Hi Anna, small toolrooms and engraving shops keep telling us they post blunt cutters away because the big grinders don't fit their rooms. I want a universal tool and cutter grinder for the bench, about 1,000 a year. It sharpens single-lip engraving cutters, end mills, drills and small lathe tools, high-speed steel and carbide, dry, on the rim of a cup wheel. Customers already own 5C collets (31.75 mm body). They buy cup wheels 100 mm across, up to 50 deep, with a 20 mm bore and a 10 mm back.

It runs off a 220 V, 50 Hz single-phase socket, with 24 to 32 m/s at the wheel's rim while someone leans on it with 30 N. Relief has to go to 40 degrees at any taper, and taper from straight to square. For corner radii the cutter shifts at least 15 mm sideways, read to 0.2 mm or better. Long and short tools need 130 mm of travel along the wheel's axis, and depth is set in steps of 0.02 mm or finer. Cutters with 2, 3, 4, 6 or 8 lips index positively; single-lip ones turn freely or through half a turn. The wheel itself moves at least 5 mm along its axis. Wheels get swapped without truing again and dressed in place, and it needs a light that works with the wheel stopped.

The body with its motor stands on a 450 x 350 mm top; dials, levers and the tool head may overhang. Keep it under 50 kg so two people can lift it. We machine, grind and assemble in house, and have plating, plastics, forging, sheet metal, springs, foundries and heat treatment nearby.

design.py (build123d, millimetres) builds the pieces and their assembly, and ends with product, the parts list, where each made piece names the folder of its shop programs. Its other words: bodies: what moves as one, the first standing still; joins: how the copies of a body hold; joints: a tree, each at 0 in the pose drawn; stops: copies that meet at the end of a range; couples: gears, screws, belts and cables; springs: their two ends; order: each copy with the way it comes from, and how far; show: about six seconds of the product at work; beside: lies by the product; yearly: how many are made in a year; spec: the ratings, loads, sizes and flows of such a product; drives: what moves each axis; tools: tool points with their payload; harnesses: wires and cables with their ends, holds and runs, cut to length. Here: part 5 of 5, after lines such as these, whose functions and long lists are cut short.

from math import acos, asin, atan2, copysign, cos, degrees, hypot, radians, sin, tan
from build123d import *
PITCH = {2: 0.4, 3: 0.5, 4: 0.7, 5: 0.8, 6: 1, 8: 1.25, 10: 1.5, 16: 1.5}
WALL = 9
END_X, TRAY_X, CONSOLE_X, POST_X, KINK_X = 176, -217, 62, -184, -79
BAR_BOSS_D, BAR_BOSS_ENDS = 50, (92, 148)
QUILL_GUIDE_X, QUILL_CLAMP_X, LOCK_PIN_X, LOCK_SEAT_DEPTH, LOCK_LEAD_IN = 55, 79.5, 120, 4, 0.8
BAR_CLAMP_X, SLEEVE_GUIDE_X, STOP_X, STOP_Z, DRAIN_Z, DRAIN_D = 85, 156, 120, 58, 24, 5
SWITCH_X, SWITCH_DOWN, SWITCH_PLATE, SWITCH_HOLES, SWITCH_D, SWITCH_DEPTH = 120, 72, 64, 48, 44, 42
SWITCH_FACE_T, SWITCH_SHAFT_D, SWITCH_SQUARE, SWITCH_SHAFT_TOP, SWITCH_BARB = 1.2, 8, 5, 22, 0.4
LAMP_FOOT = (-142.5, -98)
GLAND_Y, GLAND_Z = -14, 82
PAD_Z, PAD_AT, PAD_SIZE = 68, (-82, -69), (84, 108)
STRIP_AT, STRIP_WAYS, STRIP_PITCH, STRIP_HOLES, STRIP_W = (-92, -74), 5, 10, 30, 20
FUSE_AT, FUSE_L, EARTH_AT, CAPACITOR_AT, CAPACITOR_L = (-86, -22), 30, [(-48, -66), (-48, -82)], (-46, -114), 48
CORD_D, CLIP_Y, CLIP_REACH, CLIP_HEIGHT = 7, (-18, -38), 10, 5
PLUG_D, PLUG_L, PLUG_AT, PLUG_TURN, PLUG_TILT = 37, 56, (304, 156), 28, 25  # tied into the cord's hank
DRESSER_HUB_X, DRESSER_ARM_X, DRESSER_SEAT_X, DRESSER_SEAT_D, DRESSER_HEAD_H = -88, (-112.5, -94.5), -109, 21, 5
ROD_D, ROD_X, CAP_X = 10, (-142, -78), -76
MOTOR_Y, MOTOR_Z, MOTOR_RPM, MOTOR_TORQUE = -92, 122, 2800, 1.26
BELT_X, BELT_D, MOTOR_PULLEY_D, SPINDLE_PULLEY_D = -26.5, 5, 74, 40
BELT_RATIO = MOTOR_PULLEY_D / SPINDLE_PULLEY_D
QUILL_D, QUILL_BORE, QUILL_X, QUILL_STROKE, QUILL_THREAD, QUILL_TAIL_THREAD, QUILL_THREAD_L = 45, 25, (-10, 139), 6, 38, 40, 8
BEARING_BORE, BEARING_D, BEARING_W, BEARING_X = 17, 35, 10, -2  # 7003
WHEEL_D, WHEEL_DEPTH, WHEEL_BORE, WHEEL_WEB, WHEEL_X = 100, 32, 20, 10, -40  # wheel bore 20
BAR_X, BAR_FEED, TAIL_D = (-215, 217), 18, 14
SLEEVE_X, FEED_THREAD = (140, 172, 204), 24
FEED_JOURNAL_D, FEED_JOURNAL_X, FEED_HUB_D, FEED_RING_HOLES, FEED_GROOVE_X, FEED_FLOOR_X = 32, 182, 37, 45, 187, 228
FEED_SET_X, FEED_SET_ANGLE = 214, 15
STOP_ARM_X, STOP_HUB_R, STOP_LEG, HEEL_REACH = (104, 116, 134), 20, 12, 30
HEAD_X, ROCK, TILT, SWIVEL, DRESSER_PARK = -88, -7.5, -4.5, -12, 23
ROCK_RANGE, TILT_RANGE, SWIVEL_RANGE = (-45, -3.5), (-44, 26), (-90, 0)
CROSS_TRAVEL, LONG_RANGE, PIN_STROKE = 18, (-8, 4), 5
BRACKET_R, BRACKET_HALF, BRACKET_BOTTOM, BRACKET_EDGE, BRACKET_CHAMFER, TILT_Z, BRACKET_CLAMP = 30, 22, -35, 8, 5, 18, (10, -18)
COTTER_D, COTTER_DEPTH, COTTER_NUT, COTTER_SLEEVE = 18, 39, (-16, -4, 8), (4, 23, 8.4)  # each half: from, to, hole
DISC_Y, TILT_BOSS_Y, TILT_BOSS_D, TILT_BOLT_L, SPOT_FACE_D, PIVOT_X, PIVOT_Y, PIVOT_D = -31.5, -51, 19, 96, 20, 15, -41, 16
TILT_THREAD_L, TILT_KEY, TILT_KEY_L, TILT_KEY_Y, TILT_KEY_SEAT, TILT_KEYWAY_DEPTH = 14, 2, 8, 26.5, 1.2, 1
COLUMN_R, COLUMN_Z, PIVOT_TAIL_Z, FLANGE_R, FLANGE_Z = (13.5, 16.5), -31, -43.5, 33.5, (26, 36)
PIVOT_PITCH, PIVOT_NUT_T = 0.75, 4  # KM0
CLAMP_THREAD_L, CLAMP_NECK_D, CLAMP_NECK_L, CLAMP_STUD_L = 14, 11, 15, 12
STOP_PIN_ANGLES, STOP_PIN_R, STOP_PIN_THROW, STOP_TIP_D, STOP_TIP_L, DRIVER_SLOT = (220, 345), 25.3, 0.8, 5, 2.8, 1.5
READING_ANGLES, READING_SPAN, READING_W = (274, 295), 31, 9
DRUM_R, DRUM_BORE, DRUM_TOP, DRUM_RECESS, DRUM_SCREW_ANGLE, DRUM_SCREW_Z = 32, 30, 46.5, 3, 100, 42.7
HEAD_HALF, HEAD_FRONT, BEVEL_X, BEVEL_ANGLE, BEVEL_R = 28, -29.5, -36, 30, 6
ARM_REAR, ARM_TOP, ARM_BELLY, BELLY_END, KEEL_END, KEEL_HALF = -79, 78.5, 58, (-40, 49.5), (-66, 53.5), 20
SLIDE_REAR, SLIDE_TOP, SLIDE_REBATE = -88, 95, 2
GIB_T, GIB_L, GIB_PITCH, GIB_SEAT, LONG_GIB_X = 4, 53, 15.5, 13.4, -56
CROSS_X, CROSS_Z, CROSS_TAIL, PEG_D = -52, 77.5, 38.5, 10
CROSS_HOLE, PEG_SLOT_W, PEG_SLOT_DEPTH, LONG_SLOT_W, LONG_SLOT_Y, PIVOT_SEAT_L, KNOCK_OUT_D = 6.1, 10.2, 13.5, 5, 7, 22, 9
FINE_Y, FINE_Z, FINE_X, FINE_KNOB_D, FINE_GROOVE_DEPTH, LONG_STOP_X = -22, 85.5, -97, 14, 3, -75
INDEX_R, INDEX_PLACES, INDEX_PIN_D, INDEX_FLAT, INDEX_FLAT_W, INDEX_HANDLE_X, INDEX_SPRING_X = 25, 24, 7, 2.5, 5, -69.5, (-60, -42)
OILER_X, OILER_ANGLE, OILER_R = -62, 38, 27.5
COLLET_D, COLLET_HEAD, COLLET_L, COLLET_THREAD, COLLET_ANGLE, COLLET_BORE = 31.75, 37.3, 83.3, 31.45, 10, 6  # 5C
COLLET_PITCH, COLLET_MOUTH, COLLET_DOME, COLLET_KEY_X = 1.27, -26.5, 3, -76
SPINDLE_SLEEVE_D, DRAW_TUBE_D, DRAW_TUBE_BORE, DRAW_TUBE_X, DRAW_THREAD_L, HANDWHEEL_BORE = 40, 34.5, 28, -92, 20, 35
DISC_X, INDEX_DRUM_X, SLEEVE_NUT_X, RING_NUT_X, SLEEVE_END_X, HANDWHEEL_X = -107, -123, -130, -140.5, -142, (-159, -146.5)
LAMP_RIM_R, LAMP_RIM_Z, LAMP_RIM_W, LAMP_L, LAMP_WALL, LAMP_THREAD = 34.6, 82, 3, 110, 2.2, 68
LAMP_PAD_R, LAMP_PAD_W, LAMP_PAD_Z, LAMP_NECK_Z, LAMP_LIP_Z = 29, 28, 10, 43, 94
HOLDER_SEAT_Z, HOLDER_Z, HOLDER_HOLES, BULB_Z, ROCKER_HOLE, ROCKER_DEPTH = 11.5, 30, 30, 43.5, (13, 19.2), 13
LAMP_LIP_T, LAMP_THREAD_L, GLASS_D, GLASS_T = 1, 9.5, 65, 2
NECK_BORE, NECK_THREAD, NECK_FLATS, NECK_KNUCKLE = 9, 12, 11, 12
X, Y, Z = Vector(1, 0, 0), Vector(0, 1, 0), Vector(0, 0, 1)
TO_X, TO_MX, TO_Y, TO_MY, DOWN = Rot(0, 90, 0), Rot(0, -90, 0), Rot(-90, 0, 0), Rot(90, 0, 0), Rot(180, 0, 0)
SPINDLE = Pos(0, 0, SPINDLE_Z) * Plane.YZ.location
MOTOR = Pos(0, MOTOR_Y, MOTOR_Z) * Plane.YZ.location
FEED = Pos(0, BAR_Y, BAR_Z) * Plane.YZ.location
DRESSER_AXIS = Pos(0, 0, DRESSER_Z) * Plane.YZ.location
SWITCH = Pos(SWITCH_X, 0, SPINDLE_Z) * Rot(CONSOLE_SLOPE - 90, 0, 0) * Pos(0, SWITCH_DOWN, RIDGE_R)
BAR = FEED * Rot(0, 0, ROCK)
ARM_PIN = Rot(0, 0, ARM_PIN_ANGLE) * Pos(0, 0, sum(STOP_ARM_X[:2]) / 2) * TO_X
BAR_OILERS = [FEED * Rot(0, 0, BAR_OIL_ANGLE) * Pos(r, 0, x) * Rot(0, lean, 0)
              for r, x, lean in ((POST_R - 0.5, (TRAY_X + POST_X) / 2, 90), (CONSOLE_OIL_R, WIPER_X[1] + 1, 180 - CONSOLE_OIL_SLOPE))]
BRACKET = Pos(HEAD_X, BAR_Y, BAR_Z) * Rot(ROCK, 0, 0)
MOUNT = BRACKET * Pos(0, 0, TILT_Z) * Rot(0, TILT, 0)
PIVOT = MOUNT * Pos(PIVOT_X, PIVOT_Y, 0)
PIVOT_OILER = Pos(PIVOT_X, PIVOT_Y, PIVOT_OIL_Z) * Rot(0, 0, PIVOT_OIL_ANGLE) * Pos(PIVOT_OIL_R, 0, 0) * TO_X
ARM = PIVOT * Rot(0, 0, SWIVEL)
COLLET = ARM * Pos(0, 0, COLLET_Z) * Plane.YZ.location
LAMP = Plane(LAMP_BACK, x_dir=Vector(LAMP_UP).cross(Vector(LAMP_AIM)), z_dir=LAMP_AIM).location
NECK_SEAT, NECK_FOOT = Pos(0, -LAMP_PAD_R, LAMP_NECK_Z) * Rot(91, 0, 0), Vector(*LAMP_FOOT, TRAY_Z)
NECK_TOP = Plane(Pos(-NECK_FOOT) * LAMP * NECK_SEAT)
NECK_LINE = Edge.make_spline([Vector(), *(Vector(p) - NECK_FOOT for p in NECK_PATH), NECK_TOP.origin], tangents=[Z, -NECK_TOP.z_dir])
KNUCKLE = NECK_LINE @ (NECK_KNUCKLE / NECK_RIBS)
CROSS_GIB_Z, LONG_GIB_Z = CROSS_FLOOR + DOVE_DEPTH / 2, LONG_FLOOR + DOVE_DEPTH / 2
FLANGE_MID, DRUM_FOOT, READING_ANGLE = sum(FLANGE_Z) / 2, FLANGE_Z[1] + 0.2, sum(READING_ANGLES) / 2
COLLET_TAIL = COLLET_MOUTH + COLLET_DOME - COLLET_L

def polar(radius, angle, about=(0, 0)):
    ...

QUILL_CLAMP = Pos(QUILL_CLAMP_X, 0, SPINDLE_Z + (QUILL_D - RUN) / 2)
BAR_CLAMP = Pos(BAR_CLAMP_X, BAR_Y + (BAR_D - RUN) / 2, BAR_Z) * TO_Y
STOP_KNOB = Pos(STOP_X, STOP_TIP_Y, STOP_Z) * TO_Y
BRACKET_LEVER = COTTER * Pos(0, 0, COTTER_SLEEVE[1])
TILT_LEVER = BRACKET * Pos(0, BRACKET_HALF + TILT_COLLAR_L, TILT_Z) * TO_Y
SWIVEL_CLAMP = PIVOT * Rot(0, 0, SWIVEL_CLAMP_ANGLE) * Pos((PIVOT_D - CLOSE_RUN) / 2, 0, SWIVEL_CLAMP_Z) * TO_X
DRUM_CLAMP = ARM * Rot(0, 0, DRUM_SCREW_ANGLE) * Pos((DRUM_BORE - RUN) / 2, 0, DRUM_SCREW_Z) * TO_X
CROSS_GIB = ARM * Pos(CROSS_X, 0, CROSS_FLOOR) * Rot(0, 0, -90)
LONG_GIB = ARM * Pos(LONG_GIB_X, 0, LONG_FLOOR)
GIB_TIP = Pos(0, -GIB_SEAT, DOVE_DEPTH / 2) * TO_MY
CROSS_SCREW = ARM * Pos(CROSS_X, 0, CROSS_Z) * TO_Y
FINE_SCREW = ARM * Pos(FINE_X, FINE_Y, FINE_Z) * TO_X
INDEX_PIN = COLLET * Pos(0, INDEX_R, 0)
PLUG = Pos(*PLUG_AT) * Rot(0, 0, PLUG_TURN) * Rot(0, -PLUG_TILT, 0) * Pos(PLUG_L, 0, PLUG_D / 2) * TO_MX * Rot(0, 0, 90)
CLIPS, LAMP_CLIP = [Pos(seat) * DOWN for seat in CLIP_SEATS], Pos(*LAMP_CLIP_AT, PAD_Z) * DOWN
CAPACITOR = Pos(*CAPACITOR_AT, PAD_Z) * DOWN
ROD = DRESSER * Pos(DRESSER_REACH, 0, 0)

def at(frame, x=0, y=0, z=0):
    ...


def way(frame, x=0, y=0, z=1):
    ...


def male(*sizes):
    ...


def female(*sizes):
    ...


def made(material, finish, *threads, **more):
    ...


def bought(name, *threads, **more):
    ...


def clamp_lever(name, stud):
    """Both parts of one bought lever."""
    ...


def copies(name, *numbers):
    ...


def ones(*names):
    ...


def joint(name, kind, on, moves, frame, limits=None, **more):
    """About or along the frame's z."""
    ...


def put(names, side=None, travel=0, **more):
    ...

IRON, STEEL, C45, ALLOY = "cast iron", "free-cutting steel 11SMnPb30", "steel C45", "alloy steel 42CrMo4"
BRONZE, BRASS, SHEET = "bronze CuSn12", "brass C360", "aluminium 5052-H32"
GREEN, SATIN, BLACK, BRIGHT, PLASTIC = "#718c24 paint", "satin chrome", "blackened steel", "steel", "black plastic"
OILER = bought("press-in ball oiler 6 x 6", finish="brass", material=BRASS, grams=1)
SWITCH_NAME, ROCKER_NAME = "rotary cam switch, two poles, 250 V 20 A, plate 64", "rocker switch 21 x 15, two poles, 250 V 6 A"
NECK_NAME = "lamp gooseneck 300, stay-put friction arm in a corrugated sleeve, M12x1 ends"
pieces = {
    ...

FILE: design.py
    "Bar": made(C45, BRIGHT, male(10, SLEEVE_X[2], BAR_X[1], 1)),
    "Stop arm": made(IRON, "cast iron"),
    "Arm pin": bought("spring pin ISO 8752 6x36", finish=BLACK, material="spring steel", grams=5),
    "Bar wiper": bought("metal-cased rod wiper 25 x 32 x 4", finish="black rubber", material="rubber NBR", grams=4),
    "Bar oiler": OILER,
    "Bar spring": made("spring steel", BLACK),
    "Feed sleeve": made(BRONZE, "bronze", male(FEED_THREAD, SLEEVE_X[1], SLEEVE_X[2], 1)),
    "Bar washer": bought("ISO7089 M10"),
    "Bar nut": bought("ISO4035 M10x1"),
    "Feed marking ring": made(STEEL, SATIN),
    "Feed ring screw": bought("ISO4762 M4x16", finish=BLACK),
    "Feed nut": made(STEEL, BRIGHT, female(FEED_THREAD, FEED_JOURNAL_X + 0.5, SLEEVE_X[2], 1)),
    "Feed knob": made(STEEL, SATIN),
    "Knob set screw": bought("ISO4026 M6x10", finish=BLACK),
    "Feed drum": made(STEEL, SATIN),
    "Knob retaining screw": bought("ISO4026 M4x12", finish=BLACK),
    "Drum set screw": bought("ISO4026 M4x12", finish=BLACK),
    "Clamp pad": made(BRASS, "brass"),
    **clamp_lever("Bar lever", 16),
    "Stop knob": bought("fluted knob 40 with ball-ended stud M10x40", male(10, 5, 39), finish=PLASTIC, material=C45, grams=55),

    "Bracket": made(IRON, GREEN),
    "Tilt index": made(SHEET, "aluminium"),
    "Cotter nut": made(C45, BLACK, female(8, *COTTER_NUT[:2])),
    "Cotter sleeve": made(C45, BLACK),
    "Lever washer": bought("ISO7089 M8", finish=BLACK),
    **clamp_lever("Bracket lever", 40),
    "Tilt key": bought("parallel key DIN 6885 A 2x2x8", finish=BRIGHT, material=C45, grams=0.25),
    "Tilt collar": made(C45, BLACK),
    **clamp_lever("Tilt lever", 0),
    "Tilt mount": made(IRON, GREEN),
    "Tilt bolt": made(C45, BLACK, male(8, TILT_BOLT_L - TILT_THREAD_L, TILT_BOLT_L)),
    "Tilt pin": bought("hardened dowel pin ISO 8734 5x10", finish=BRIGHT, material="bearing steel 100Cr6", grams=1.5),
    "Tilt scale": made(SHEET, "aluminium"),
    "Reading plate": made(SHEET, "aluminium"),
    "Plate screw": bought("ISO7045 M2x4"),
    "Eccentric pin": made(C45, BLACK),
    "Pin lock screw": bought("ISO4762 M4x6", finish=BLACK),
    "Swivel clamp screw": made(ALLOY, BLACK, male(8, 0, CLAMP_THREAD_L), male(8, CLAMP_THREAD_L + CLAMP_NECK_L, CLAMP_THREAD_L + CLAMP_NECK_L + CLAMP_STUD_L)),
    **clamp_lever("Swivel lever", 0),
    "Pivot oiler": OILER,

    "Swivel arm": made(IRON, GREEN, female(4, (ARM_REAR, 0, CROSS_GIB_Z), (CROSS_X - 16, 0, CROSS_GIB_Z))),
    "Swivel pivot": made(C45, BRIGHT, male(10, PIVOT_TAIL_Z, COLUMN_Z, PIVOT_PITCH)),
    "Pivot washer": bought("ISO7089 M10", finish=BLACK),
    "Pivot spring": bought("disc spring DIN 2093 B 20 x 10.2 x 0.8", finish=BLACK, material="spring steel", grams=1.5),
    "Pivot nut": bought("locknut KM0 M10x0.75", female(10, 0, PIVOT_NUT_T, PIVOT_PITCH), finish=BLACK, material=C45, grams=4),
    "Angle drum": made(STEEL, SATIN),
    "Swivel scale": made(SHEET, "aluminium"),
    "Stop plate": made(C45, BLACK),
    "Stop plate screw": bought("ISO10642 M3x8"),
    "Drum pad": made(BRASS, "brass"),
    "Drum screw": bought("ISO4762 M4x16", finish=BLACK),

    "Cross slide": made(IRON, GREEN, female(4, (LONG_GIB_X, -HEAD_HALF, LONG_GIB_Z), (LONG_GIB_X, -16, LONG_GIB_Z)),
                        female(4, (LONG_STOP_X, HEAD_HALF, LONG_GIB_Z), (LONG_STOP_X, 12, LONG_GIB_Z)),
                        female(5, (SLIDE_REAR, FINE_Y, FINE_Z), (SLIDE_REAR + 21, FINE_Y, FINE_Z))),
    "Gib": made(C45, BRIGHT),
    "Slide clamp": made(ALLOY, BLACK, male(4, 0, 25)),
    "Gib screw": bought("ISO4026 M4x20", finish=BLACK),
    "Gib nut": bought("ISO4032 M4"),
    "Cross screw": made(STEEL, BLACK, male(6, -CROSS_TAIL, 16)),
    "Cross nut": made(BRONZE, "bronze", female(6, (0, -PEG_D / 2, 0), (0, PEG_D / 2, 0))),
    "Cross washer": bought("ISO7089 M6"),
    "Cross lock nut": bought("ISO4035 M6"),
    "Dome nut": bought("DIN1587 M6", finish="chrome"),
    "Cross scale": made(SHEET, "aluminium"),
    "Vernier plate": made(SHEET, "aluminium"),
    "Vernier screw": bought("ISO7045 M2x4"),
    "Slide stop": made(STEEL, BLACK, male(4, 0, LONG_SLOT_Y + 0.5 - HEAD_HALF)),
    "Fine screw": made(STEEL, BLACK, male(5, 5, 25)),

    "Workhead": made(IRON, GREEN),
    "Drive pin": bought("hardened dowel pin ISO 8734 3x10", finish=BRIGHT, material="bearing steel 100Cr6", grams=0.6),
    "Oiler": OILER,
    "Index pointer": made(SHEET, "aluminium"),
    "Pointer plate screw": bought("ISO7045 M2x4"),
    "Felt ring": bought("felt sealing ring 39 x 45 x 3, oiled", finish="#d9d2bd plastic", material="felt", grams=0.5),
    "Collet sleeve": made(ALLOY, BRIGHT, male(SPINDLE_SLEEVE_D, SLEEVE_END_X, INDEX_DRUM_X + 1, 1)),
    "Collet": bought("5C collet 6 mm", male(COLLET_THREAD, COLLET_TAIL, COLLET_TAIL + 19, COLLET_PITCH), finish=BRIGHT, material="spring steel", grams=210),
    "Collet key": bought("ISO2338 3x5"),
    "Index key": bought("parallel key DIN 6885 A 3x3x16", finish=BRIGHT, material=C45, grams=1),
    "Index disc": made(ALLOY, BLACK),
    "Index drum": made(STEEL, SATIN),
    "Index set screw": bought("brass-tipped set screw M4x10", male(4, 0, -9), finish=BLACK, material="bolt steel 23MnB4", grams=0.7),
    "Sleeve nut": made(STEEL, SATIN, female(SPINDLE_SLEEVE_D, SLEEVE_NUT_X, INDEX_DRUM_X, 1)),
    "Ring nut": made(STEEL, SATIN, female(SPINDLE_SLEEVE_D, RING_NUT_X, SLEEVE_NUT_X, 1)),
    "Draw washer": made(C45, BLACK),
    "Draw tube": made(C45, BRIGHT, female(COLLET_THREAD, DRAW_TUBE_X, DRAW_TUBE_X - DRAW_THREAD_L, COLLET_PITCH)),
    "Handwheel": made(STEEL, SATIN),
    "Index pin": made(C45, BRIGHT, female(3, (-3, 0, INDEX_HANDLE_X), (INDEX_FLAT, 0, INDEX_HANDLE_X))),
    "Index handle": made(STEEL, SATIN, male(3, 0, -5)),
    "Index spring": made("spring steel", BLACK),

    "Gooseneck foot": bought(NECK_NAME, male(NECK_THREAD, 0, -WALL - 7, 1), finish=PLASTIC, material="mild steel S235", grams=45),
    "Gooseneck": bought(NECK_NAME, male(NECK_THREAD, NECK_TOP.origin, NECK_TOP.origin - NECK_TOP.z_dir * (LAMP_WALL + 7), 1), finish=PLASTIC, material="mild steel S235", grams=260),
    "Neck washer": bought("toothed lock washer DIN 6797 A M12", finish="zinc steel", material="spring steel", grams=1.1),
    "Neck nut": bought("ISO4035 M12x1"),
    "Lamp shell": made("ABS V0", PLASTIC, male(LAMP_THREAD, LAMP_RIM_Z, LAMP_RIM_Z + LAMP_THREAD_L, 1.5)),
    "Lamp bezel": made("ABS V0", PLASTIC, female(LAMP_THREAD, LAMP_RIM_Z, LAMP_LIP_Z - GLASS_T, 1.5)),
    "Lamp glass": bought("toughened glass disc 65 x 2", finish="clear", material="glass", grams=17),
    "Lamp holder": bought("GU10 lamp holder 250 V with bracket and screw terminals", finish="white plastic", material="porcelain", grams=16),
    "Holder screw": bought("TAPPING 2.9x9.5"),
    "Bulb": bought("LED bulb GU10 220 V 5 W", finish="#d8d6b0 plastic", material="PC", grams=40),
    "Lamp switch case": bought(ROCKER_NAME, finish=PLASTIC, material="PA6", grams=3),
    "Lamp switch rocker": bought(ROCKER_NAME, finish=PLASTIC, material="PA6", grams=1),

    "Main switch case": bought(SWITCH_NAME, finish=PLASTIC, material="PA6", grams=115),
    "Main switch shaft": bought(SWITCH_NAME, female(3, SWITCH_SHAFT_TOP, SWITCH_SHAFT_TOP - 8), finish="zinc steel", material=STEEL, grams=13),
    "Face plate": bought("snap-on legend plate 64 x 64", finish="#f2b64a plastic", material="PC", grams=8),
    "Main switch knob": bought("pointer knob 36 for a 5 mm square shaft", finish="#d8232a plastic", material="PA6", grams=15),
    "Pointer screw": bought("ISO7045 M3x8"),
    "Switch screw": bought("ISO7045 M4x8"),
    "Cable gland": bought("GLAND M16", finish=PLASTIC),
    "Terminal strip": bought("terminal strip, five ways of four clamps, 400 V 16 A", finish="white plastic", material="PA6", grams=25),
    "Fuse holder": bought("covered fuse holder with fuse 5x20, 250 V T6.3 A", finish=PLASTIC, material="PA6", grams=7),
    "Terminal screw": bought("ISO7045 M3x12"),
    "Capacitor": bought("motor run capacitor 16 uF 450 V with leads", finish=PLASTIC, material="PP", grams=70),
    "Capacitor screw": bought("ISO7045 M4x8"),
    "Earth washer": bought("toothed lock washer DIN 6797 A M4", finish="zinc steel", material="spring steel", grams=0.1),
    "Earth screw": bought("ISO7045 M4x8"),
    "Cable clip": bought("nylon P-clip 7", finish="white plastic", material="PA6", grams=0.6),
    "Lamp clip": bought("nylon P-clip 5", finish="white plastic", material="PA6", grams=0.5),
    "Clip screw": bought("ISO7045 M4x8"),
    "Plug": bought("moulded earthed mains plug 250 V 16 A", finish=PLASTIC, material="PVC", grams=45),
}
for piece_name, piece in pieces.items():
    if "bought" not in piece:
        piece["folder"] = piece_name.lower().replace(" ", "_")

bodies = {
    "frame": ["Housing-1"],
    "motor rotor": ones("Motor shaft", "Motor key", "Motor pulley", "Pulley set screw"),
    "quill": ones("Quill", "Quill cap", "End sleeve", "Bearing outer ring", "Rear bearing outer ring", "Preload spring"),
    "spindle": ones("Spindle", "Wheel hub", "Spindle pulley", "Hub lock washer", "Hub screw", "Cup wheel", "Wheel washer", "Wheel nut",
                    "Bearing inner ring", "Rear bearing inner ring", *copies("Spindle nut", 2)),
    "quill dial": ones("Quill screw", "Quill scale ring", "Quill knob", *copies("Dial set screw", 2)),
    "quill clamp": ones("Quill clamp screw"),
    "dresser arm": ones("Dresser arm", "Rod set screw"),
    "diamond": ones("Diamond rod"),
    "diamond cap": ones("Diamond cap"),
    "feed dial": ones("Feed nut", "Feed knob", "Knob set screw", "Feed drum", "Drum set screw"),
    "feed sleeve": ones("Feed sleeve"),
    "bar": ones("Bar", "Stop arm", "Arm pin", "Bar washer", *copies("Bar nut", 2)),
    "bar clamp": ones("Bar lever", "Bar lever insert"),
    "stop knob": ones("Stop knob"),
    "bracket": ones("Bracket", "Tilt index", "Cotter nut", "Cotter sleeve", "Lever washer"),
    "bracket lever": ones("Bracket lever", "Bracket lever insert"),
    "tilt mount": ones("Tilt mount", "Tilt bolt", "Tilt key", "Tilt collar", "Tilt pin", "Tilt scale", "Reading plate", "Clamp pad-2", "Pivot oiler",
                       *copies("Plate screw", 2), *copies("Eccentric pin", 2), *copies("Pin lock screw", 2)),
    "tilt lever": ones("Tilt lever", "Tilt lever insert"),
    "swivel lever": ones("Swivel clamp screw", "Swivel lever", "Swivel lever insert"),
    "swivel arm": ones("Swivel arm", "Swivel pivot", "Pivot washer", "Pivot spring", "Cross nut", "Gib-1", "Cross scale",
                       *copies("Pivot nut", 2), *copies("Gib screw", 2), *copies("Gib nut", 2), *copies("Vernier screw", 2)),
    "angle drum": ones("Angle drum", "Swivel scale", "Stop plate", "Stop plate screw", "Drum pad"),
    "drum clamp": ones("Drum screw"),
    "cross clamp": ones("Slide clamp-1"),
    "cross slide": ones("Cross slide", "Gib-2", "Vernier plate", "Slide stop", *copies("Gib screw", 3, 4), *copies("Gib nut", 3, 4), *copies("Vernier screw", 3, 4)),
    "cross screw": ones("Cross screw", "Cross washer", "Cross lock nut", "Dome nut"),
    "workhead clamp": ones("Slide clamp-2"),
    "workhead": ones("Workhead", "Drive pin", "Oiler", "Index spring", "Felt ring", "Index pointer", *copies("Pointer plate screw", 2)),
    "fine screw": ones("Fine screw"),
    "collet sleeve": ones("Collet sleeve", "Collet key", "Index key", "Index disc", "Index drum", "Index set screw", "Sleeve nut", "Ring nut"),
    "draw tube": ones("Draw tube", "Draw washer", "Handwheel"),
    "collet": ones("Collet"),
    "lamp": ones("Gooseneck", "Lamp shell", "Lamp bezel", "Lamp glass", "Lamp holder", "Bulb", "Lamp switch case", "Neck washer-2", "Neck nut-2", *copies("Holder screw", 2)),
    "index pin": ones("Index pin", "Index handle"),
    "main switch": ones("Main switch shaft", "Main switch knob", "Pointer screw"),
    "lamp switch": ones("Lamp switch rocker"),
}

GRINDING_FORCE, BELT_SLIP_PULL, DRAW_TURNS = 30, 50, 12
ROCKED_OUT = -32 - ROCK
TRAVERSE = [-66.5, 107]
rock, tilt, swivel = ([end - pose for end in ends] for ends, pose in ((ROCK_RANGE, ROCK), (TILT_RANGE, TILT), (SWIVEL_RANGE, SWIVEL)))
quill, feed, cross = ([-travel / 2, travel / 2] for travel in (QUILL_STROKE, BAR_FEED, CROSS_TRAVEL))
# Clamp screws, the rocking stop and the diamond have their working range; each can also be screwed right out
joints = [
    joint("motor", "hinge", "frame", "motor rotor", MOTOR * Pos(0, 0, 90)),
    joint("quill", "slide", "frame", "quill", SPINDLE * Pos(0, 0, QUILL_CLAMP_X), quill, after={"quill clamp": 180}, holds_by=ones("Quill clamp screw", "Quill")),
    joint("spindle", "hinge", "quill", "spindle", SPINDLE * Pos(0, 0, BEARING_X + BEARING_W / 2)),
    joint("quill dial", "hinge", "frame", "quill dial", SPINDLE * Pos(0, 0, END_X), [360 * end for end in quill]),
    joint("quill clamp", "screw", "frame", "quill clamp", QUILL_CLAMP, [0, 360], pitch=PITCH[6]),
    joint("dresser", "hinge", "frame", "dresser arm", DRESSER_AXIS * Pos(0, 0, DRESSER_ARM_X[1]), [-294, 46], after={"rock": ROCKED_OUT, "lamp": 15, "diamond cap": 0}, holds_by=ones("Disc spring", "Dresser arm")),
    # the diamond is fed with its set screw slackened
    joint("diamond feed", "screw", "dresser arm", "diamond", ROD * Pos(0, 0, DRESSER_ARM_X[1]), [-14 * 360, 6 * 360], pitch=1),
    joint("diamond cap", "slide", "diamond", "diamond cap", ROD * Pos(0, 0, CAP_X), [0, 20], loose=True),
    joint("feed dial", "hinge", "frame", "feed dial", FEED * Pos(0, 0, FEED_GROOVE_X), [360 * end for end in feed]),
    joint("bar feed", "slide", "frame", "feed sleeve", FEED * Pos(0, 0, SLEEVE_GUIDE_X), feed, after={"bar clamp": 60}),
    joint("rock", "hinge", "feed sleeve", "bar", FEED * Pos(0, 0, SLEEVE_GUIDE_X), rock, after={"bar clamp": 60}, holds_by=ones("Clamp pad-1", "Bar")),
    joint("bar clamp", "screw", "frame", "bar clamp", BAR_CLAMP, [0, 90], pitch=PITCH[8]),
    joint("rock stop", "screw", "frame", "stop knob", STOP_KNOB, [-720, 1800], pitch=PITCH[10]),
    # with its cotter slack the bracket also turns on the bar
    joint("traverse", "slide", "bar", "bracket", BRACKET * TO_X, TRAVERSE, after={"rock": rock[0], "tilt": -16, "bracket clamp": 90, "tilt clamp": 60},
          holds_by=ones("Cotter sleeve", "Bar")),
    joint("bracket clamp", "screw", "bracket", "bracket lever", BRACKET_LEVER, [0, 90], pitch=PITCH[8]),
    joint("tilt", "hinge", "bracket", "tilt mount", MOUNT * Pos(0, -BRACKET_HALF, 0) * TO_Y, tilt, after={"rock": -15, "traverse": -66, "tilt clamp": 60}, holds_by=ones("Tilt mount", "Bracket")),
    joint("tilt clamp", "screw", "tilt mount", "tilt lever", TILT_LEVER, [0, 90], pitch=PITCH[8]),
    joint("swivel", "hinge", "tilt mount", "swivel arm", PIVOT, swivel, after={"swivel clamp": 20}, holds_by=ones("Clamp pad-2", "Swivel pivot")),
    joint("swivel clamp", "screw", "tilt mount", "swivel lever", SWIVEL_CLAMP, [0, 90], pitch=PITCH[8], after={"rock": ROCKED_OUT}),
    joint("angle drum", "hinge", "swivel arm", "angle drum", ARM * Pos(0, 0, DRUM_SCREW_Z), swivel, after={"drum clamp": 180}, holds_by=ones("Drum pad", "Swivel arm")),
    joint("drum clamp", "screw", "angle drum", "drum clamp", DRUM_CLAMP, [0, 360], pitch=PITCH[4]),
    joint("cross slide", "slide", "swivel arm", "cross slide", CROSS_SCREW, cross, after={"cross clamp": 180}),
    joint("cross screw", "hinge", "cross slide", "cross screw", CROSS_SCREW, [360 * end for end in cross]),
    joint("cross clamp", "screw", "swivel arm", "cross clamp", CROSS_GIB * GIB_TIP, [0, 360], pitch=PITCH[4]),
    joint("workhead", "slide", "cross slide", "workhead", LONG_GIB * TO_X, list(LONG_RANGE), after={"workhead clamp": 180}),
    joint("fine screw", "hinge", "workhead", "fine screw", FINE_SCREW, [360 * end / PITCH[5] for end in LONG_RANGE]),
    joint("workhead clamp", "screw", "cross slide", "workhead clamp", LONG_GIB * GIB_TIP, [0, 360], pitch=PITCH[4]),
    joint("index", "hinge", "workhead", "collet sleeve", COLLET * Pos(0, 0, OILER_X)),
    # the opening stroke; once the draw tube is off its thread the collet pulls out of the nose
    joint("collet", "slide", "collet sleeve", "collet", COLLET * Pos(0, 0, OILER_X), [0, 2 * COLLET_PITCH], after={"draw tube": 720}),
    joint("draw tube", "screw", "collet", "draw tube", COLLET * Pos(0, 0, DRAW_TUBE_X) * DOWN, [0, 360 * DRAW_TURNS], pitch=COLLET_PITCH, comes_out=True),
    joint("index pin", "turn-slide", "workhead", "index pin", INDEX_PIN * Pos(0, 0, INDEX_HANDLE_X), {"turn": [0, 180], "slide": [-PIN_STROKE, 0]}, after={"index pin.turn": 90}),
    joint("main switch", "hinge", "frame", "main switch", SWITCH, [-60, 0]),
    joint("lamp", "hinge", "frame", "lamp", Pos(NECK_FOOT + KNUCKLE) * TO_MY, [0, 20], holds_by=ones("Gooseneck", "Gooseneck foot")),
    joint("lamp switch", "hinge", "lamp", "lamp switch", LAMP * Pos(0, 0, 2) * TO_X, [0, 20]),
]

NOSE, TAIL, UP, FRONT, REAR = way(COLLET), way(COLLET, z=-1), way(ARM), way(ARM, 0, 1, 0), way(ARM, 0, -1, 0)
UNDER, OUT, BEHIND, BEAM = way(ARM, z=-1), way(TILT_LEVER), way(TILT_LEVER, z=-1), way(LAMP)
order = [
    put("Housing"),
    put(copies("Foot", 4), -Z, 20),
    {"group": "quill", "steps": [
        put("Spindle"),
        put(["Bearing inner ring-1", "Bearing outer ring-1"], X, 160),
        put("Quill", X, 170),
        put("Preload spring", X, 30), put(["Rear bearing inner ring", "Rear bearing outer ring"], X, 30),
        put("Spindle nut-1", X, 20), put("Spindle nut-2", X, 20),
        put("Quill cap", -X, 55), put("Spindle pulley", -X, 40),
        put("End sleeve", X, 20)]},
    put("@quill", -X, 230),
    put(["Guide screw-1", "Lock hole plug", "Quill clamp screw"], Z, 25),
    {"group": "quill feed", "steps": [put("Quill screw"), put("Thrust plate", X, 45), put("Quill marking ring", X, 45)]},
    put("@quill feed", X, 35),
    put(copies("Quill ring screw", 2), X, 45),
    put("Quill scale ring", X, 30), put("Quill knob", X, 20),
    put("Dial set screw-1", (0, 1, 1), 20), put("Dial set screw-2", -Z, 20),

    {"group": "motor", "steps": [put(["Motor case", "Motor shaft"]), put("Motor plate", -X, 35), put("Motor key", Z, 10)]},
    put("@motor", X, 240),
    put(copies("Motor washer", 4), -X, 10), put(copies("Motor lock washer", 4), -X, 10), put(copies("Motor screw", 4), -X, 40),
    put("Motor pulley", -X, 35), put("Pulley set screw", Z, 35),
    put("Belt", in_place="wound"),  # endless, and stretched over the pulleys' rims
    put("Belt cover", -X, 70),
    put(copies("Cover screw", 2) + copies("Guard screw", 2), -X, 100),
    {"group": "shield", "steps": [put("Belt shield"), put("Shield plate", -X, 10)]},
    put("@shield", -X, 75), put(copies("Shield washer", 2), -X, 20), put(copies("Shield screw", 2), -X, 20),
    {"group": "wheel", "steps": [put("Wheel hub"), put("Cup wheel", -X, 30), put("Wheel washer", -X, 30), put("Wheel nut", -X, 30)]},
    put("@wheel", -X, 60), put("Hub lock washer", -X, 20), put("Hub screw", -X, 40),
    {"group": "dresser", "steps": [
        put("Dresser pivot"), put("Disc spring", X, 70), put("Dresser arm", X, 70), put("Dresser washer", X, 45),
        put("Diamond rod", -X, 45), put("Rod set screw", way(ROD, 1, 0, 0), 12), put("Diamond cap", X, 20)]},
    put("@dresser", -X, 45), put("Pivot set screw", Y, 12),

    {"group": "slides", "steps": [
        put("Swivel arm"), put("Swivel pivot", UNDER, 30),
        {"group": "drum", "steps": [put("Angle drum"), put("Swivel scale", UNDER, 10), put("Stop plate", UNDER, 10), put("Stop plate screw", UNDER, 15)]},
        put("@drum", UNDER, 100), put("Drum pad", way(DRUM_CLAMP), 25), put("Drum screw", way(DRUM_CLAMP), 25),
        put("Gib-1", FRONT, 60), put("Cross slide", FRONT, 60), put("Cross nut", UNDER, 40),
        put("Cross screw", FRONT, 75), put("Cross washer", REAR, 15), put("Cross lock nut", REAR, 15), put("Dome nut", REAR, 15),
        put(["Slide clamp-1", *copies("Gib screw", 2)], TAIL, 25), put(copies("Gib nut", 2), TAIL, 15),
        put(["Cross scale", "Vernier plate"], NOSE, 10), put(copies("Vernier screw", 4), NOSE, 10),
        put("Gib-2", TAIL, 65),
        {"group": "workhead", "steps": [put("Workhead"), put("Drive pin", UNDER, 15), put("Oiler", way(COLLET, *polar(1, OILER_ANGLE), 0), 12), put("Fine screw", UNDER, 15)]},
        put("@workhead", TAIL, 80), put("Slide stop", FRONT, 25),
        put(["Slide clamp-2", *copies("Gib screw", 3, 4)], REAR, 25), put(copies("Gib nut", 3, 4), REAR, 15),
        put("Index spring", TAIL, 70), put("Index pin", TAIL, 80), put("Index handle", FRONT, 30),
        put("Felt ring", NOSE, 12),
        {"group": "sleeve", "steps": [put("Collet sleeve"), put("Collet key", UNDER, 10)]},
        put("@sleeve", NOSE, 125), put("Index key", UNDER, 5),
        *[put(name, TAIL, 45) for name in ("Index disc", "Index drum", "Sleeve nut", "Ring nut")],
        put("Index set screw", UP, 15), put("Index pointer", UP, 10), put(copies("Pointer plate screw", 2), UP, 10),
        put("Collet", NOSE, 90),
        {"group": "draw tube", "steps": [put("Draw tube"), put("Handwheel", NOSE, 75), put("Draw washer", NOSE, 65)]},
        put("@draw tube", TAIL, 60)]},
    {"group": "index head", "steps": [
        put("Tilt mount"), put(copies("Eccentric pin", 2), UNDER, 14), put("Pivot oiler", way(MOUNT * PIVOT_OILER), 12),
        put("Tilt bolt", BEHIND, 100), put("Tilt pin", OUT, 25),
        put("Reading plate", way(PIVOT, *polar(1, READING_ANGLE), 0), 10),
        *[put(f"Plate screw-{k}", way(PIVOT, *polar(1, angle), 0), 10) for k, angle in enumerate(READING_ANGLES, 1)],
        *[put(f"Pin lock screw-{k}", way(PIVOT, *polar(1, angle), 0), 10) for k, angle in enumerate(STOP_PIN_ANGLES, 1)],
        put("@slides", UP, 90), put("Pivot washer", UNDER, 20), put("Pivot spring", UNDER, 15), put("Pivot nut-1", UNDER, 15), put("Pivot nut-2", UNDER, 10),
        put("Clamp pad-2", way(SWIVEL_CLAMP), 35), put("Swivel clamp screw", way(SWIVEL_CLAMP), 25), put(["Swivel lever insert", "Swivel lever"], way(SWIVEL_CLAMP), 20),
        {"group": "bracket", "steps": [
            put("Bracket"), put("Tilt index", -X, 10), put("Cotter nut", OUT, 45), put("Cotter sleeve", OUT, 25), put("Lever washer", OUT, 20),
            put(["Bracket lever insert", "Bracket lever"], OUT, 45)]},
        put("@bracket", OUT, 75), put("Tilt key", way(MOUNT, 1, 0, 0), 5), put("Tilt collar", OUT, 30), put(["Tilt lever insert", "Tilt lever"], OUT, 20),
        put("Tilt scale", way(MOUNT, -1, 0, 0), 20)]},  # with the head set square, its zero is laid to the index
    put("Bar wiper-1", X, 10), put("Bar wiper-2", -X, 10), *[put(f"Bar oiler-{k}", way(place), 12) for k, place in enumerate(BAR_OILERS, 1)],
    # the sleeve's nose and the arm's pocket hold the spring, which sets the arm against the boss until the bar's nuts draw it up
    put("Feed sleeve", X, 85), put("Guide screw-2", Y, 30),
    put("Bar spring", path=[[-10, 0, 0], [0, 0, -120]]), put("Stop arm", path=[[-4, 0, 0], [0, -12, 0], [0, 0, -135]]),
    put("@index head", Y, 130), put("Bar", -X, 445), put("Arm pin", path=[way(BAR * ARM_PIN, z=70), [0, 0, -190]]),
    put("Bar washer", X, 20), put("Bar nut-1", X, 20), put("Bar nut-2", X, 20),
    put("Feed marking ring", X, 50), put(copies("Feed ring screw", 3), X, 50),
    put("Feed nut", X, 45), put("Knob retaining screw", -Z, 20),
    put("Feed drum", X, 45), put("Drum set screw", -Z, 20),
    put("Feed knob", X, 25), put("Knob set screw", way(FEED, *polar(1, FEED_SET_ANGLE), 0), 15),
    put("Clamp pad-1", Y, 25), put(["Bar lever insert", "Bar lever"], Y, 40), put("Stop knob", Y, 40),

    {"group": "lamp", "steps": [
        put("Lamp shell"), put(["Gooseneck", "Gooseneck foot"], NECK_TOP.z_dir, 15),
        *[put(name, path=[list(-8 * NECK_TOP.z_dir), way(LAMP, z=70)]) for name in ("Neck washer-2", "Neck nut-2")],
        put("Lamp holder", BEAM, 70), put(copies("Holder screw", 2), BEAM, 70),
        put(["Lamp switch case", "Lamp switch rocker"], way(LAMP, z=-1), 20), put("Bulb", BEAM, 60),
        {"group": "bezel", "steps": [put("Lamp bezel"), put("Lamp glass", way(LAMP, z=-1), 20)]},
        put("@bezel", BEAM, 25)]},
    put("@lamp", Z, 25), put("Neck washer-1", -Z, 65), put("Neck nut-1", -Z, 65),
    put("Cable gland", X, 15), put("Plug", X, 60),
    put(["Terminal strip", "Fuse holder", "Capacitor", *copies("Earth washer", 2), *copies("Cable clip", 4), "Lamp clip"], -Z, 60),
    put([*copies("Terminal screw", 3), "Capacitor screw", *copies("Earth screw", 2), *copies("Clip screw", 5)], -Z, 65),
    # the switch is wired outside, on the loop of its cable
    put(["Main switch case", "Main switch shaft"], way(SWITCH), 50), put(copies("Switch screw", 4), way(SWITCH), 20),
    *[put(name, way(SWITCH), 25) for name in ("Face plate", "Main switch knob", "Pointer screw")],
    put("Bottom cover", -Z, 30), put(copies("Bottom washer", 6), -Z, 30), put(copies("Bottom screw", 6), -Z, 30),
    put(["Lock pin", "Stick sleeve", "Dressing stick"], Y, 20),
]

# Supply: 220 V 50 Hz, 2.8 A, by the plug and cord to the fuse (live), the terminal strip (neutral) and an earth screw.
# Strip ways: 1 fused live, 2 neutral, 3 switched live, 4 switched neutral, 5 auxiliary winding.
# Motor, 2.7 A: ways 1 and 2, four-core cable, main switch, ways 3 and 4, its own sleeved leads. The capacitor lies between ways 3 and 5.
# Lamp, 0.03 A: ways 1 and 2, two sleeved wires up the gooseneck, tied in the head, its own rocker in both poles, holder.
# Earth: the cord and the motor have a screw each in the housing; toothed washers bond the bottom cover and the gooseneck to it.
def strip_end(ways, side, level):
    """Each way has an upper (1) and a lower (-1) clamp on either side."""
    pins = {str(n): [STRIP_AT[0] + (n - (STRIP_WAYS + 1) / 2) * STRIP_PITCH, STRIP_AT[1] + side * STRIP_W / 2, PAD_Z - 8 + 3 * level] for n in ways}
    return {"on": "Terminal strip-1", "by": "ferrule", "at": [sum(p) / len(ways) for p in zip(*pins.values())], "out": [0, side, 0], "pins": pins}


def unit_end(unit, by, frame, point, out, **more):
    return {"on": f"{unit}-1", "by": by, "at": at(frame, *point), "out": way(frame, *out), "row": way(frame, 1, 0, 0), **more}


def earth_end(number, out):
    return {"on": f"Earth screw-{number}", "by": "ring M4", "at": [*EARTH_AT[number - 1], PAD_Z], "out": out, "row": [0, 0, -1]}


def fuse_end(side):
    return {"on": "Fuse holder-1", "by": "ferrule", "at": [FUSE_AT[0] + side * FUSE_L / 2, FUSE_AT[1], PAD_Z - 8], "out": [side, 0, 0]}


def clip(name, frame):
    return {"by": name, "at": at(frame, 0, CLIP_REACH, CLIP_HEIGHT), "along": way(frame, 1, 0, 0)}


def jacket(point, along):
    return {"by": "strip", "at": list(point), "along": list(along)}


def strand(turn, lean):
    """A strand of the cord's hank, tied to the plug."""
    return {"tie": "Plug-1", "at": at(PLUG * Rot(0, 0, turn), (PLUG_D + CORD_D) / 2 + 1, 0, PLUG_L - 4), "along": way(PLUG, 0, lean, -1)}


CORD_LOOPS = [245, [232, 2, 74], [250, 48, 46], [268, 100, 20], "hank 1",
              280, [365, 160, 30], [405, 195, 46], [390, 245, 50], [340, 220, 30], "hank 2",
              265, [240, 155, 4], [215, 110, 4], [265, 108, 4], "hank 3",
              200, [365, 155, 20], [398, 178, 44], [378, 202, 56], "plug"]
UP_THE_NECK = [list(NECK_FOOT + NECK_LINE @ (k / 12)) for k in range(13)]
LAST_SCREW = "Earth screw-1"
harnesses = [
    {"name": "Mains", "after": LAST_SCREW,
     "ends": {"plug": unit_end("Plug", "mould", PLUG, (0, 0, 0), (0, 0, -1)), "cut": jacket(at(CLIPS[0], -15, CLIP_REACH, CLIP_HEIGHT), -X),
              "fuse": fuse_end(1), "n": strip_end([2], 1, -1), "pe": earth_end(1, [0, 1, 0])},
     "holds": {"gland": {"by": "Cable gland-1", "at": [END_X + 14, GLAND_Y, GLAND_Z], "along": [1, 0, 0]},
               "hank 1": strand(172, 0.2), "hank 2": strand(35, 0.05), "hank 3": strand(147, 0),
               "lug": clip("Cable clip-3", CLIPS[2]), "clip": clip("Cable clip-1", CLIPS[0])},
     "runs": [["gland", *CORD_LOOPS], ["gland", 150, "lug", 39, "clip", 15, "cut"],
              ["cut", 58, "fuse"], ["cut", 115, [-50, -28, 48], [-92, -38, 48], "n"], ["cut", 125, [-32, -24, 40], [-44, -42, 30], [-58, -20, 36], [-50, -18, 66], "pe"]],
     "cables": [{"kind": "3x1.0 cable", "d": CORD_D, "from": "plug", "to": "cut",
                 "cores": [["L", "1", "1", "brown", 2.8], ["N", "2", "2", "blue", 2.8], ["PE", "3", "3", "green-yellow", 0]]}],
     "wires": [["L", "cut.1", "fuse.1", "1 mm2 brown", 2.8], ["N", "cut.2", "n.2", "1 mm2 blue", 2.8], ["PE", "cut.3", "pe.1", "1 mm2 green-yellow"]]},
    {"name": "Fuse link", "after": LAST_SCREW,
     "ends": {"fuse": fuse_end(-1), "strip": strip_end([1], 1, -1)},
     "runs": [["fuse", 45, "strip"]],
     "wires": [["L fused", "fuse.2", "strip.1", "1 mm2 brown", 2.8]]},
    {"name": "Switch", "after": LAST_SCREW,
     "ends": {"switch": unit_end("Main switch case", "screw", SWITCH, (0, 0, -SWITCH_DEPTH), (0, 0, -1), pitch=8), "strip": strip_end([1, 2, 3, 4], 1, 1)},
     "holds": {"lug": clip("Cable clip-4", CLIPS[3]), "clip": clip("Cable clip-2", CLIPS[1])},
     "runs": [["switch", 250, [124, -4, 160], [150, -8, 140], [154, 20, 112], [146, 14, 82], [115, -18, 76], "lug", 68, "clip", 130, [-55, -38, 56], "strip"]],
     "cables": [{"kind": "4x1.0 cable", "d": CORD_D, "from": "strip", "to": "switch",
                 "cores": [["L fused", "1", "1", "brown", 2.7], ["N", "2", "3", "blue", 2.7], ["U1", "3", "2", "black", 2.7], ["U2", "4", "4", "grey", 2.7]]}]},
    {"name": "Motor", "after": LAST_SCREW,
     "ends": {"motor": unit_end("Motor case", "lead", MOTOR, (0, -55.75, 21), (0, -1, -1)), "strip": strip_end([3, 4, 5], -1, 1), "pe": earth_end(2, [1, 0, 0])},
     "holds": {"y": {"at": [-12, -95, 57], "along": [-1, 0, 0]}},
     "runs": [{"via": ["motor", 37, "y"], "cover": "sleeve"}, ["y", 90, [-62, -108, 60], "strip"], ["y", 35, "pe"]],
     "wires": [["U1", "motor.1", "strip.3", "0.75 mm2 black", 2.2], ["U2", "motor.2", "strip.4", "0.75 mm2 grey", 2.7],
               ["Z", "motor.3", "strip.5", "0.75 mm2 red", 1.3], ["PE", "motor.4", "pe.1", "0.75 mm2 green-yellow"]]},
    {"name": "Capacitor", "after": LAST_SCREW,
     "ends": {"can": unit_end("Capacitor", "lead", CAPACITOR, (-CAPACITOR_L / 2, 20, 16), (-1, 0, 0), row=[0, 1, 0]), "strip": strip_end([3, 5], -1, -1)},
     "runs": [["can", 55, "strip"]],
     "wires": [["U1", "can.1", "strip.3", "0.75 mm2 black", 1.3], ["Z", "can.2", "strip.5", "0.75 mm2 red", 1.3]]},
    {"name": "Lamp", "after": "Gooseneck-1",
     "ends": {"strip": {**strip_end([1, 2], -1, -1), "after": LAST_SCREW},
              "rocker": unit_end("Lamp switch case", "solder", LAMP, (0, 4, ROCKER_DEPTH), (0, 0, 1), pitch=7)},
     "holds": {"clip": {**clip("Lamp clip-1", LAMP_CLIP), "after": LAST_SCREW},
               "tie": {"tie": "Lamp holder-1", "at": at(LAMP, -11.5, -5.5, 24), "along": way(LAMP, z=-1)}},
     "runs": [{"via": ["strip", 33, "clip", 450, [-145, -115, 56], [-158, -106, 46], [-150, -98, 44], [*LAMP_FOOT, 64],
                       *UP_THE_NECK, at(LAMP, -5, -15, 37), "tie"], "cover": "sleeve"},
              ["tie", 55, at(LAMP, -9, 3, 15), at(LAMP, -8, 13, 19), at(LAMP, -3, 9, 26), "rocker"]],
     "wires": [["L fused", "strip.1", "rocker.1", "0.5 mm2 brown", 0.03], ["N", "strip.2", "rocker.2", "0.5 mm2 blue", 0.03]]},
    {"name": "Lamp link", "after": "Gooseneck-1",
     "ends": {"rocker": unit_end("Lamp switch case", "solder", LAMP, (0, -4, ROCKER_DEPTH), (0, 0, 1),
                                 pins={"3": at(LAMP, -3.5, -4, ROCKER_DEPTH), "4": at(LAMP, 3.5, -4, ROCKER_DEPTH)}),
              "holder": unit_end("Lamp holder", "screw", LAMP, (0, 0, HOLDER_Z), (0, 0, -1), pitch=10)},
     "runs": [["rocker", 60, at(LAMP, 5, -10, 24), at(LAMP, 8, -17, 16), at(LAMP, 2, -12, 14), "holder"]],
     "wires": [["L lamp", "rocker.3", "holder.1", "0.5 mm2 brown", 0.03], ["N lamp", "rocker.4", "holder.2", "0.5 mm2 blue", 0.03]]},
]

SETTING_UP = [
    (0.3, {"bar clamp": 60, "bracket clamp": 90, "tilt clamp": 60, "swivel clamp": 25, "quill clamp": 180, "cross clamp": 180, "workhead clamp": 180}),
    (0.5, {"rock": ROCKED_OUT, "lamp": 15}),
    (0.9, {"dresser": -285, "traverse": 48, "quill dial": 360}),
    (0.9, {"dresser": 0, "traverse": 4, "cross screw": 720, "fine screw": 720}),
    (0.6, {"lamp": 0, "tilt": -14, "swivel": -33}),
    (0.3, {"bracket clamp": 0, "tilt clamp": 0, "quill clamp": 0, "cross clamp": 0, "workhead clamp": 0}),
]
GRINDING = [
    (0.6, {"rock": -4, "index": -90}),
    (0.5, {"rock": -14, "feed dial": -360, "index": -180}),
    (0.5, {"rock": -4, "index": -270}),
    (0.8, {"swivel": -75, "index": -450}),
]

product = {
    "name": "Universal tool and cutter grinder",
    "yearly": 1000,
    "pieces": pieces,
    "bodies": bodies,
    "joins": [
        *[[*ones(*pair), "press"] for pair in (
            ("Bearing inner ring", "Spindle"), ("Rear bearing inner ring", "Spindle"), ("Bearing outer ring", "Quill"),
            ("Spindle pulley", "Spindle"), ("Tilt bolt", "Tilt mount"), ("Swivel pivot", "Swivel arm"), ("Handwheel", "Draw tube"))],
        *[[*ones(*pair), "glue"] for pair in (  # retaining compound
            ("Tilt pin", "Tilt mount"), ("Drive pin", "Workhead"), ("Collet key", "Collet sleeve"))],
        *[[*ones(*pair), "press"] for pair in (  # sold oversize for their holes, and drawn at size
            ("Oiler", "Workhead"), ("Pivot oiler", "Tilt mount"), ("Arm pin", "Bar"), ("Arm pin", "Stop arm"),
            *[(name, "Housing") for name in copies("Bar oiler", 2) + copies("Bar wiper", 2)])],
        ["Shield plate-1", "Belt shield-1", "weld"],  # TIG, stitched along the outer corner
        *[[*ones(*pair), "glue"] for pair in (  # epoxy
            ("Tilt scale", "Tilt mount"), ("Tilt index", "Bracket"), ("Swivel scale", "Angle drum"))],
        ["Lamp glass-1", "Lamp bezel-1", "glue"],  # silicone
        *[[*ones(*pair), "glue"] for pair in (  # thread locker on the handles, and on the screws whose tips ride in a slot
            ("Swivel lever insert", "Swivel clamp screw"), ("Index handle", "Index pin"),
            ("Guide screw-1", "Housing"), ("Guide screw-2", "Housing"), ("Knob retaining screw", "Feed marking ring"))],
        ["Lamp switch case-1", "Lamp shell-1", "snap"],
        ["Face plate-1", "Main switch case-1", "snap"],
    ],
    "joints": joints,
    "stops": [
        *[{"joint": name, "at": end, "between": ones(*pair)} for name, ends, pair in (
            ("quill", quill, ("Quill", "Guide screw-1")), ("bar feed", feed, ("Feed sleeve", "Guide screw-2")),
            ("rock", rock[:1], ("Stop arm", "Housing")), ("rock", rock[1:], ("Stop arm", "Stop knob")),
            ("tilt", tilt, ("Tilt pin", "Bracket")),
            *[(name, [end], ("Stop plate", pin)) for name in ("swivel", "angle drum") for end, pin in zip(swivel, copies("Eccentric pin", 2))],
            ("cross slide", cross, ("Cross slide", "Cross nut")), ("workhead", LONG_RANGE, ("Workhead", "Slide stop"))) for end in ends],
    ],
    "couples": [
        {"follows": "motor", "drive": "spindle", "between": ones("Motor pulley", "Spindle pulley"), "belt": "Belt-1"},
        {"follows": "quill", "drive": "quill dial", "ratio": -1 / 360, "between": ones("End sleeve", "Quill screw")},
        {"follows": "bar feed", "drive": "feed dial", "ratio": -1 / 360, "between": ones("Feed sleeve", "Feed nut")},
        {"follows": "cross slide", "drive": "cross screw", "ratio": PITCH[6] / 360, "between": ones("Cross nut", "Cross screw")},
        {"follows": "workhead", "drive": "fine screw", "ratio": PITCH[5] / 360, "between": ones("Cross slide", "Fine screw")},
    ],
    "springs": [
        {"copy": "Bar spring-1", "from": ["bar", at(FEED, z=STOP_ARM_X[1])], "to": ["frame", at(FEED, z=BAR_BOSS_ENDS[1])]},
        {"copy": "Index spring-1", "from": ["index pin", at(INDEX_PIN, z=INDEX_SPRING_X[0])], "to": ["workhead", at(INDEX_PIN, z=INDEX_SPRING_X[1])]},
    ],
    "drives": [{"joint": "spindle", "by": ones("Motor case", "Motor shaft"), "rated": 0.95 * MOTOR_TORQUE / BELT_RATIO,
                "peak": BELT_SLIP_PULL * SPINDLE_PULLEY_D / 2000, "speed": 6 * MOTOR_RPM * BELT_RATIO, "brake": False}],
    "tools": [{"on": "Wheel hub-1", "at": at(SPINDLE, z=WHEEL_X - WHEEL_DEPTH / 2), "payload_kg": 0.6},
              {"on": "Collet-1", "at": at(COLLET), "payload_kg": 1}],
    "beside": ["Lock pin-1", "Stick sleeve-1", "Dressing stick-1"],
    "order": order,
    "harnesses": harnesses,
    "show": [{"move": {"main switch": -60, "lamp switch": 20}, "seconds": 0.3}, {"light": True, "seconds": 0.1},
             *[{"move": {**move, "spindle": -720 * k}, "seconds": seconds} for k, (seconds, move) in enumerate(SETTING_UP + GRINDING, 1)]],
    "spec": {
        "grams": 45000, "volts": 220, "watts": 370,
        "mates": [["Collet sleeve-1", "5C spindle", at(COLLET, z=COLLET_MOUTH), NOSE], ["Wheel hub-1", "wheel arbor 20"], ["Motor case-1", "IEC 71 B14 motor"]],
        "work": [{"drive": "quill dial", "by": "hand", "out": "quill", "travel": QUILL_STROKE, "newtons": 200},
                 {"drive": "feed dial", "by": "hand", "out": "bar feed", "travel": BAR_FEED, "newtons": 200},
                 {"drive": "cross screw", "by": "finger", "out": "cross slide", "travel": CROSS_TRAVEL, "newtons": GRINDING_FORCE}],
        "loads": [{"on": "Collet-1", "newtons": GRINDING_FORCE, "way": [-1, 0, 0]}, {"on": "Cup wheel-1", "newtons": GRINDING_FORCE, "way": [1, 0, 0]}],
    },
}
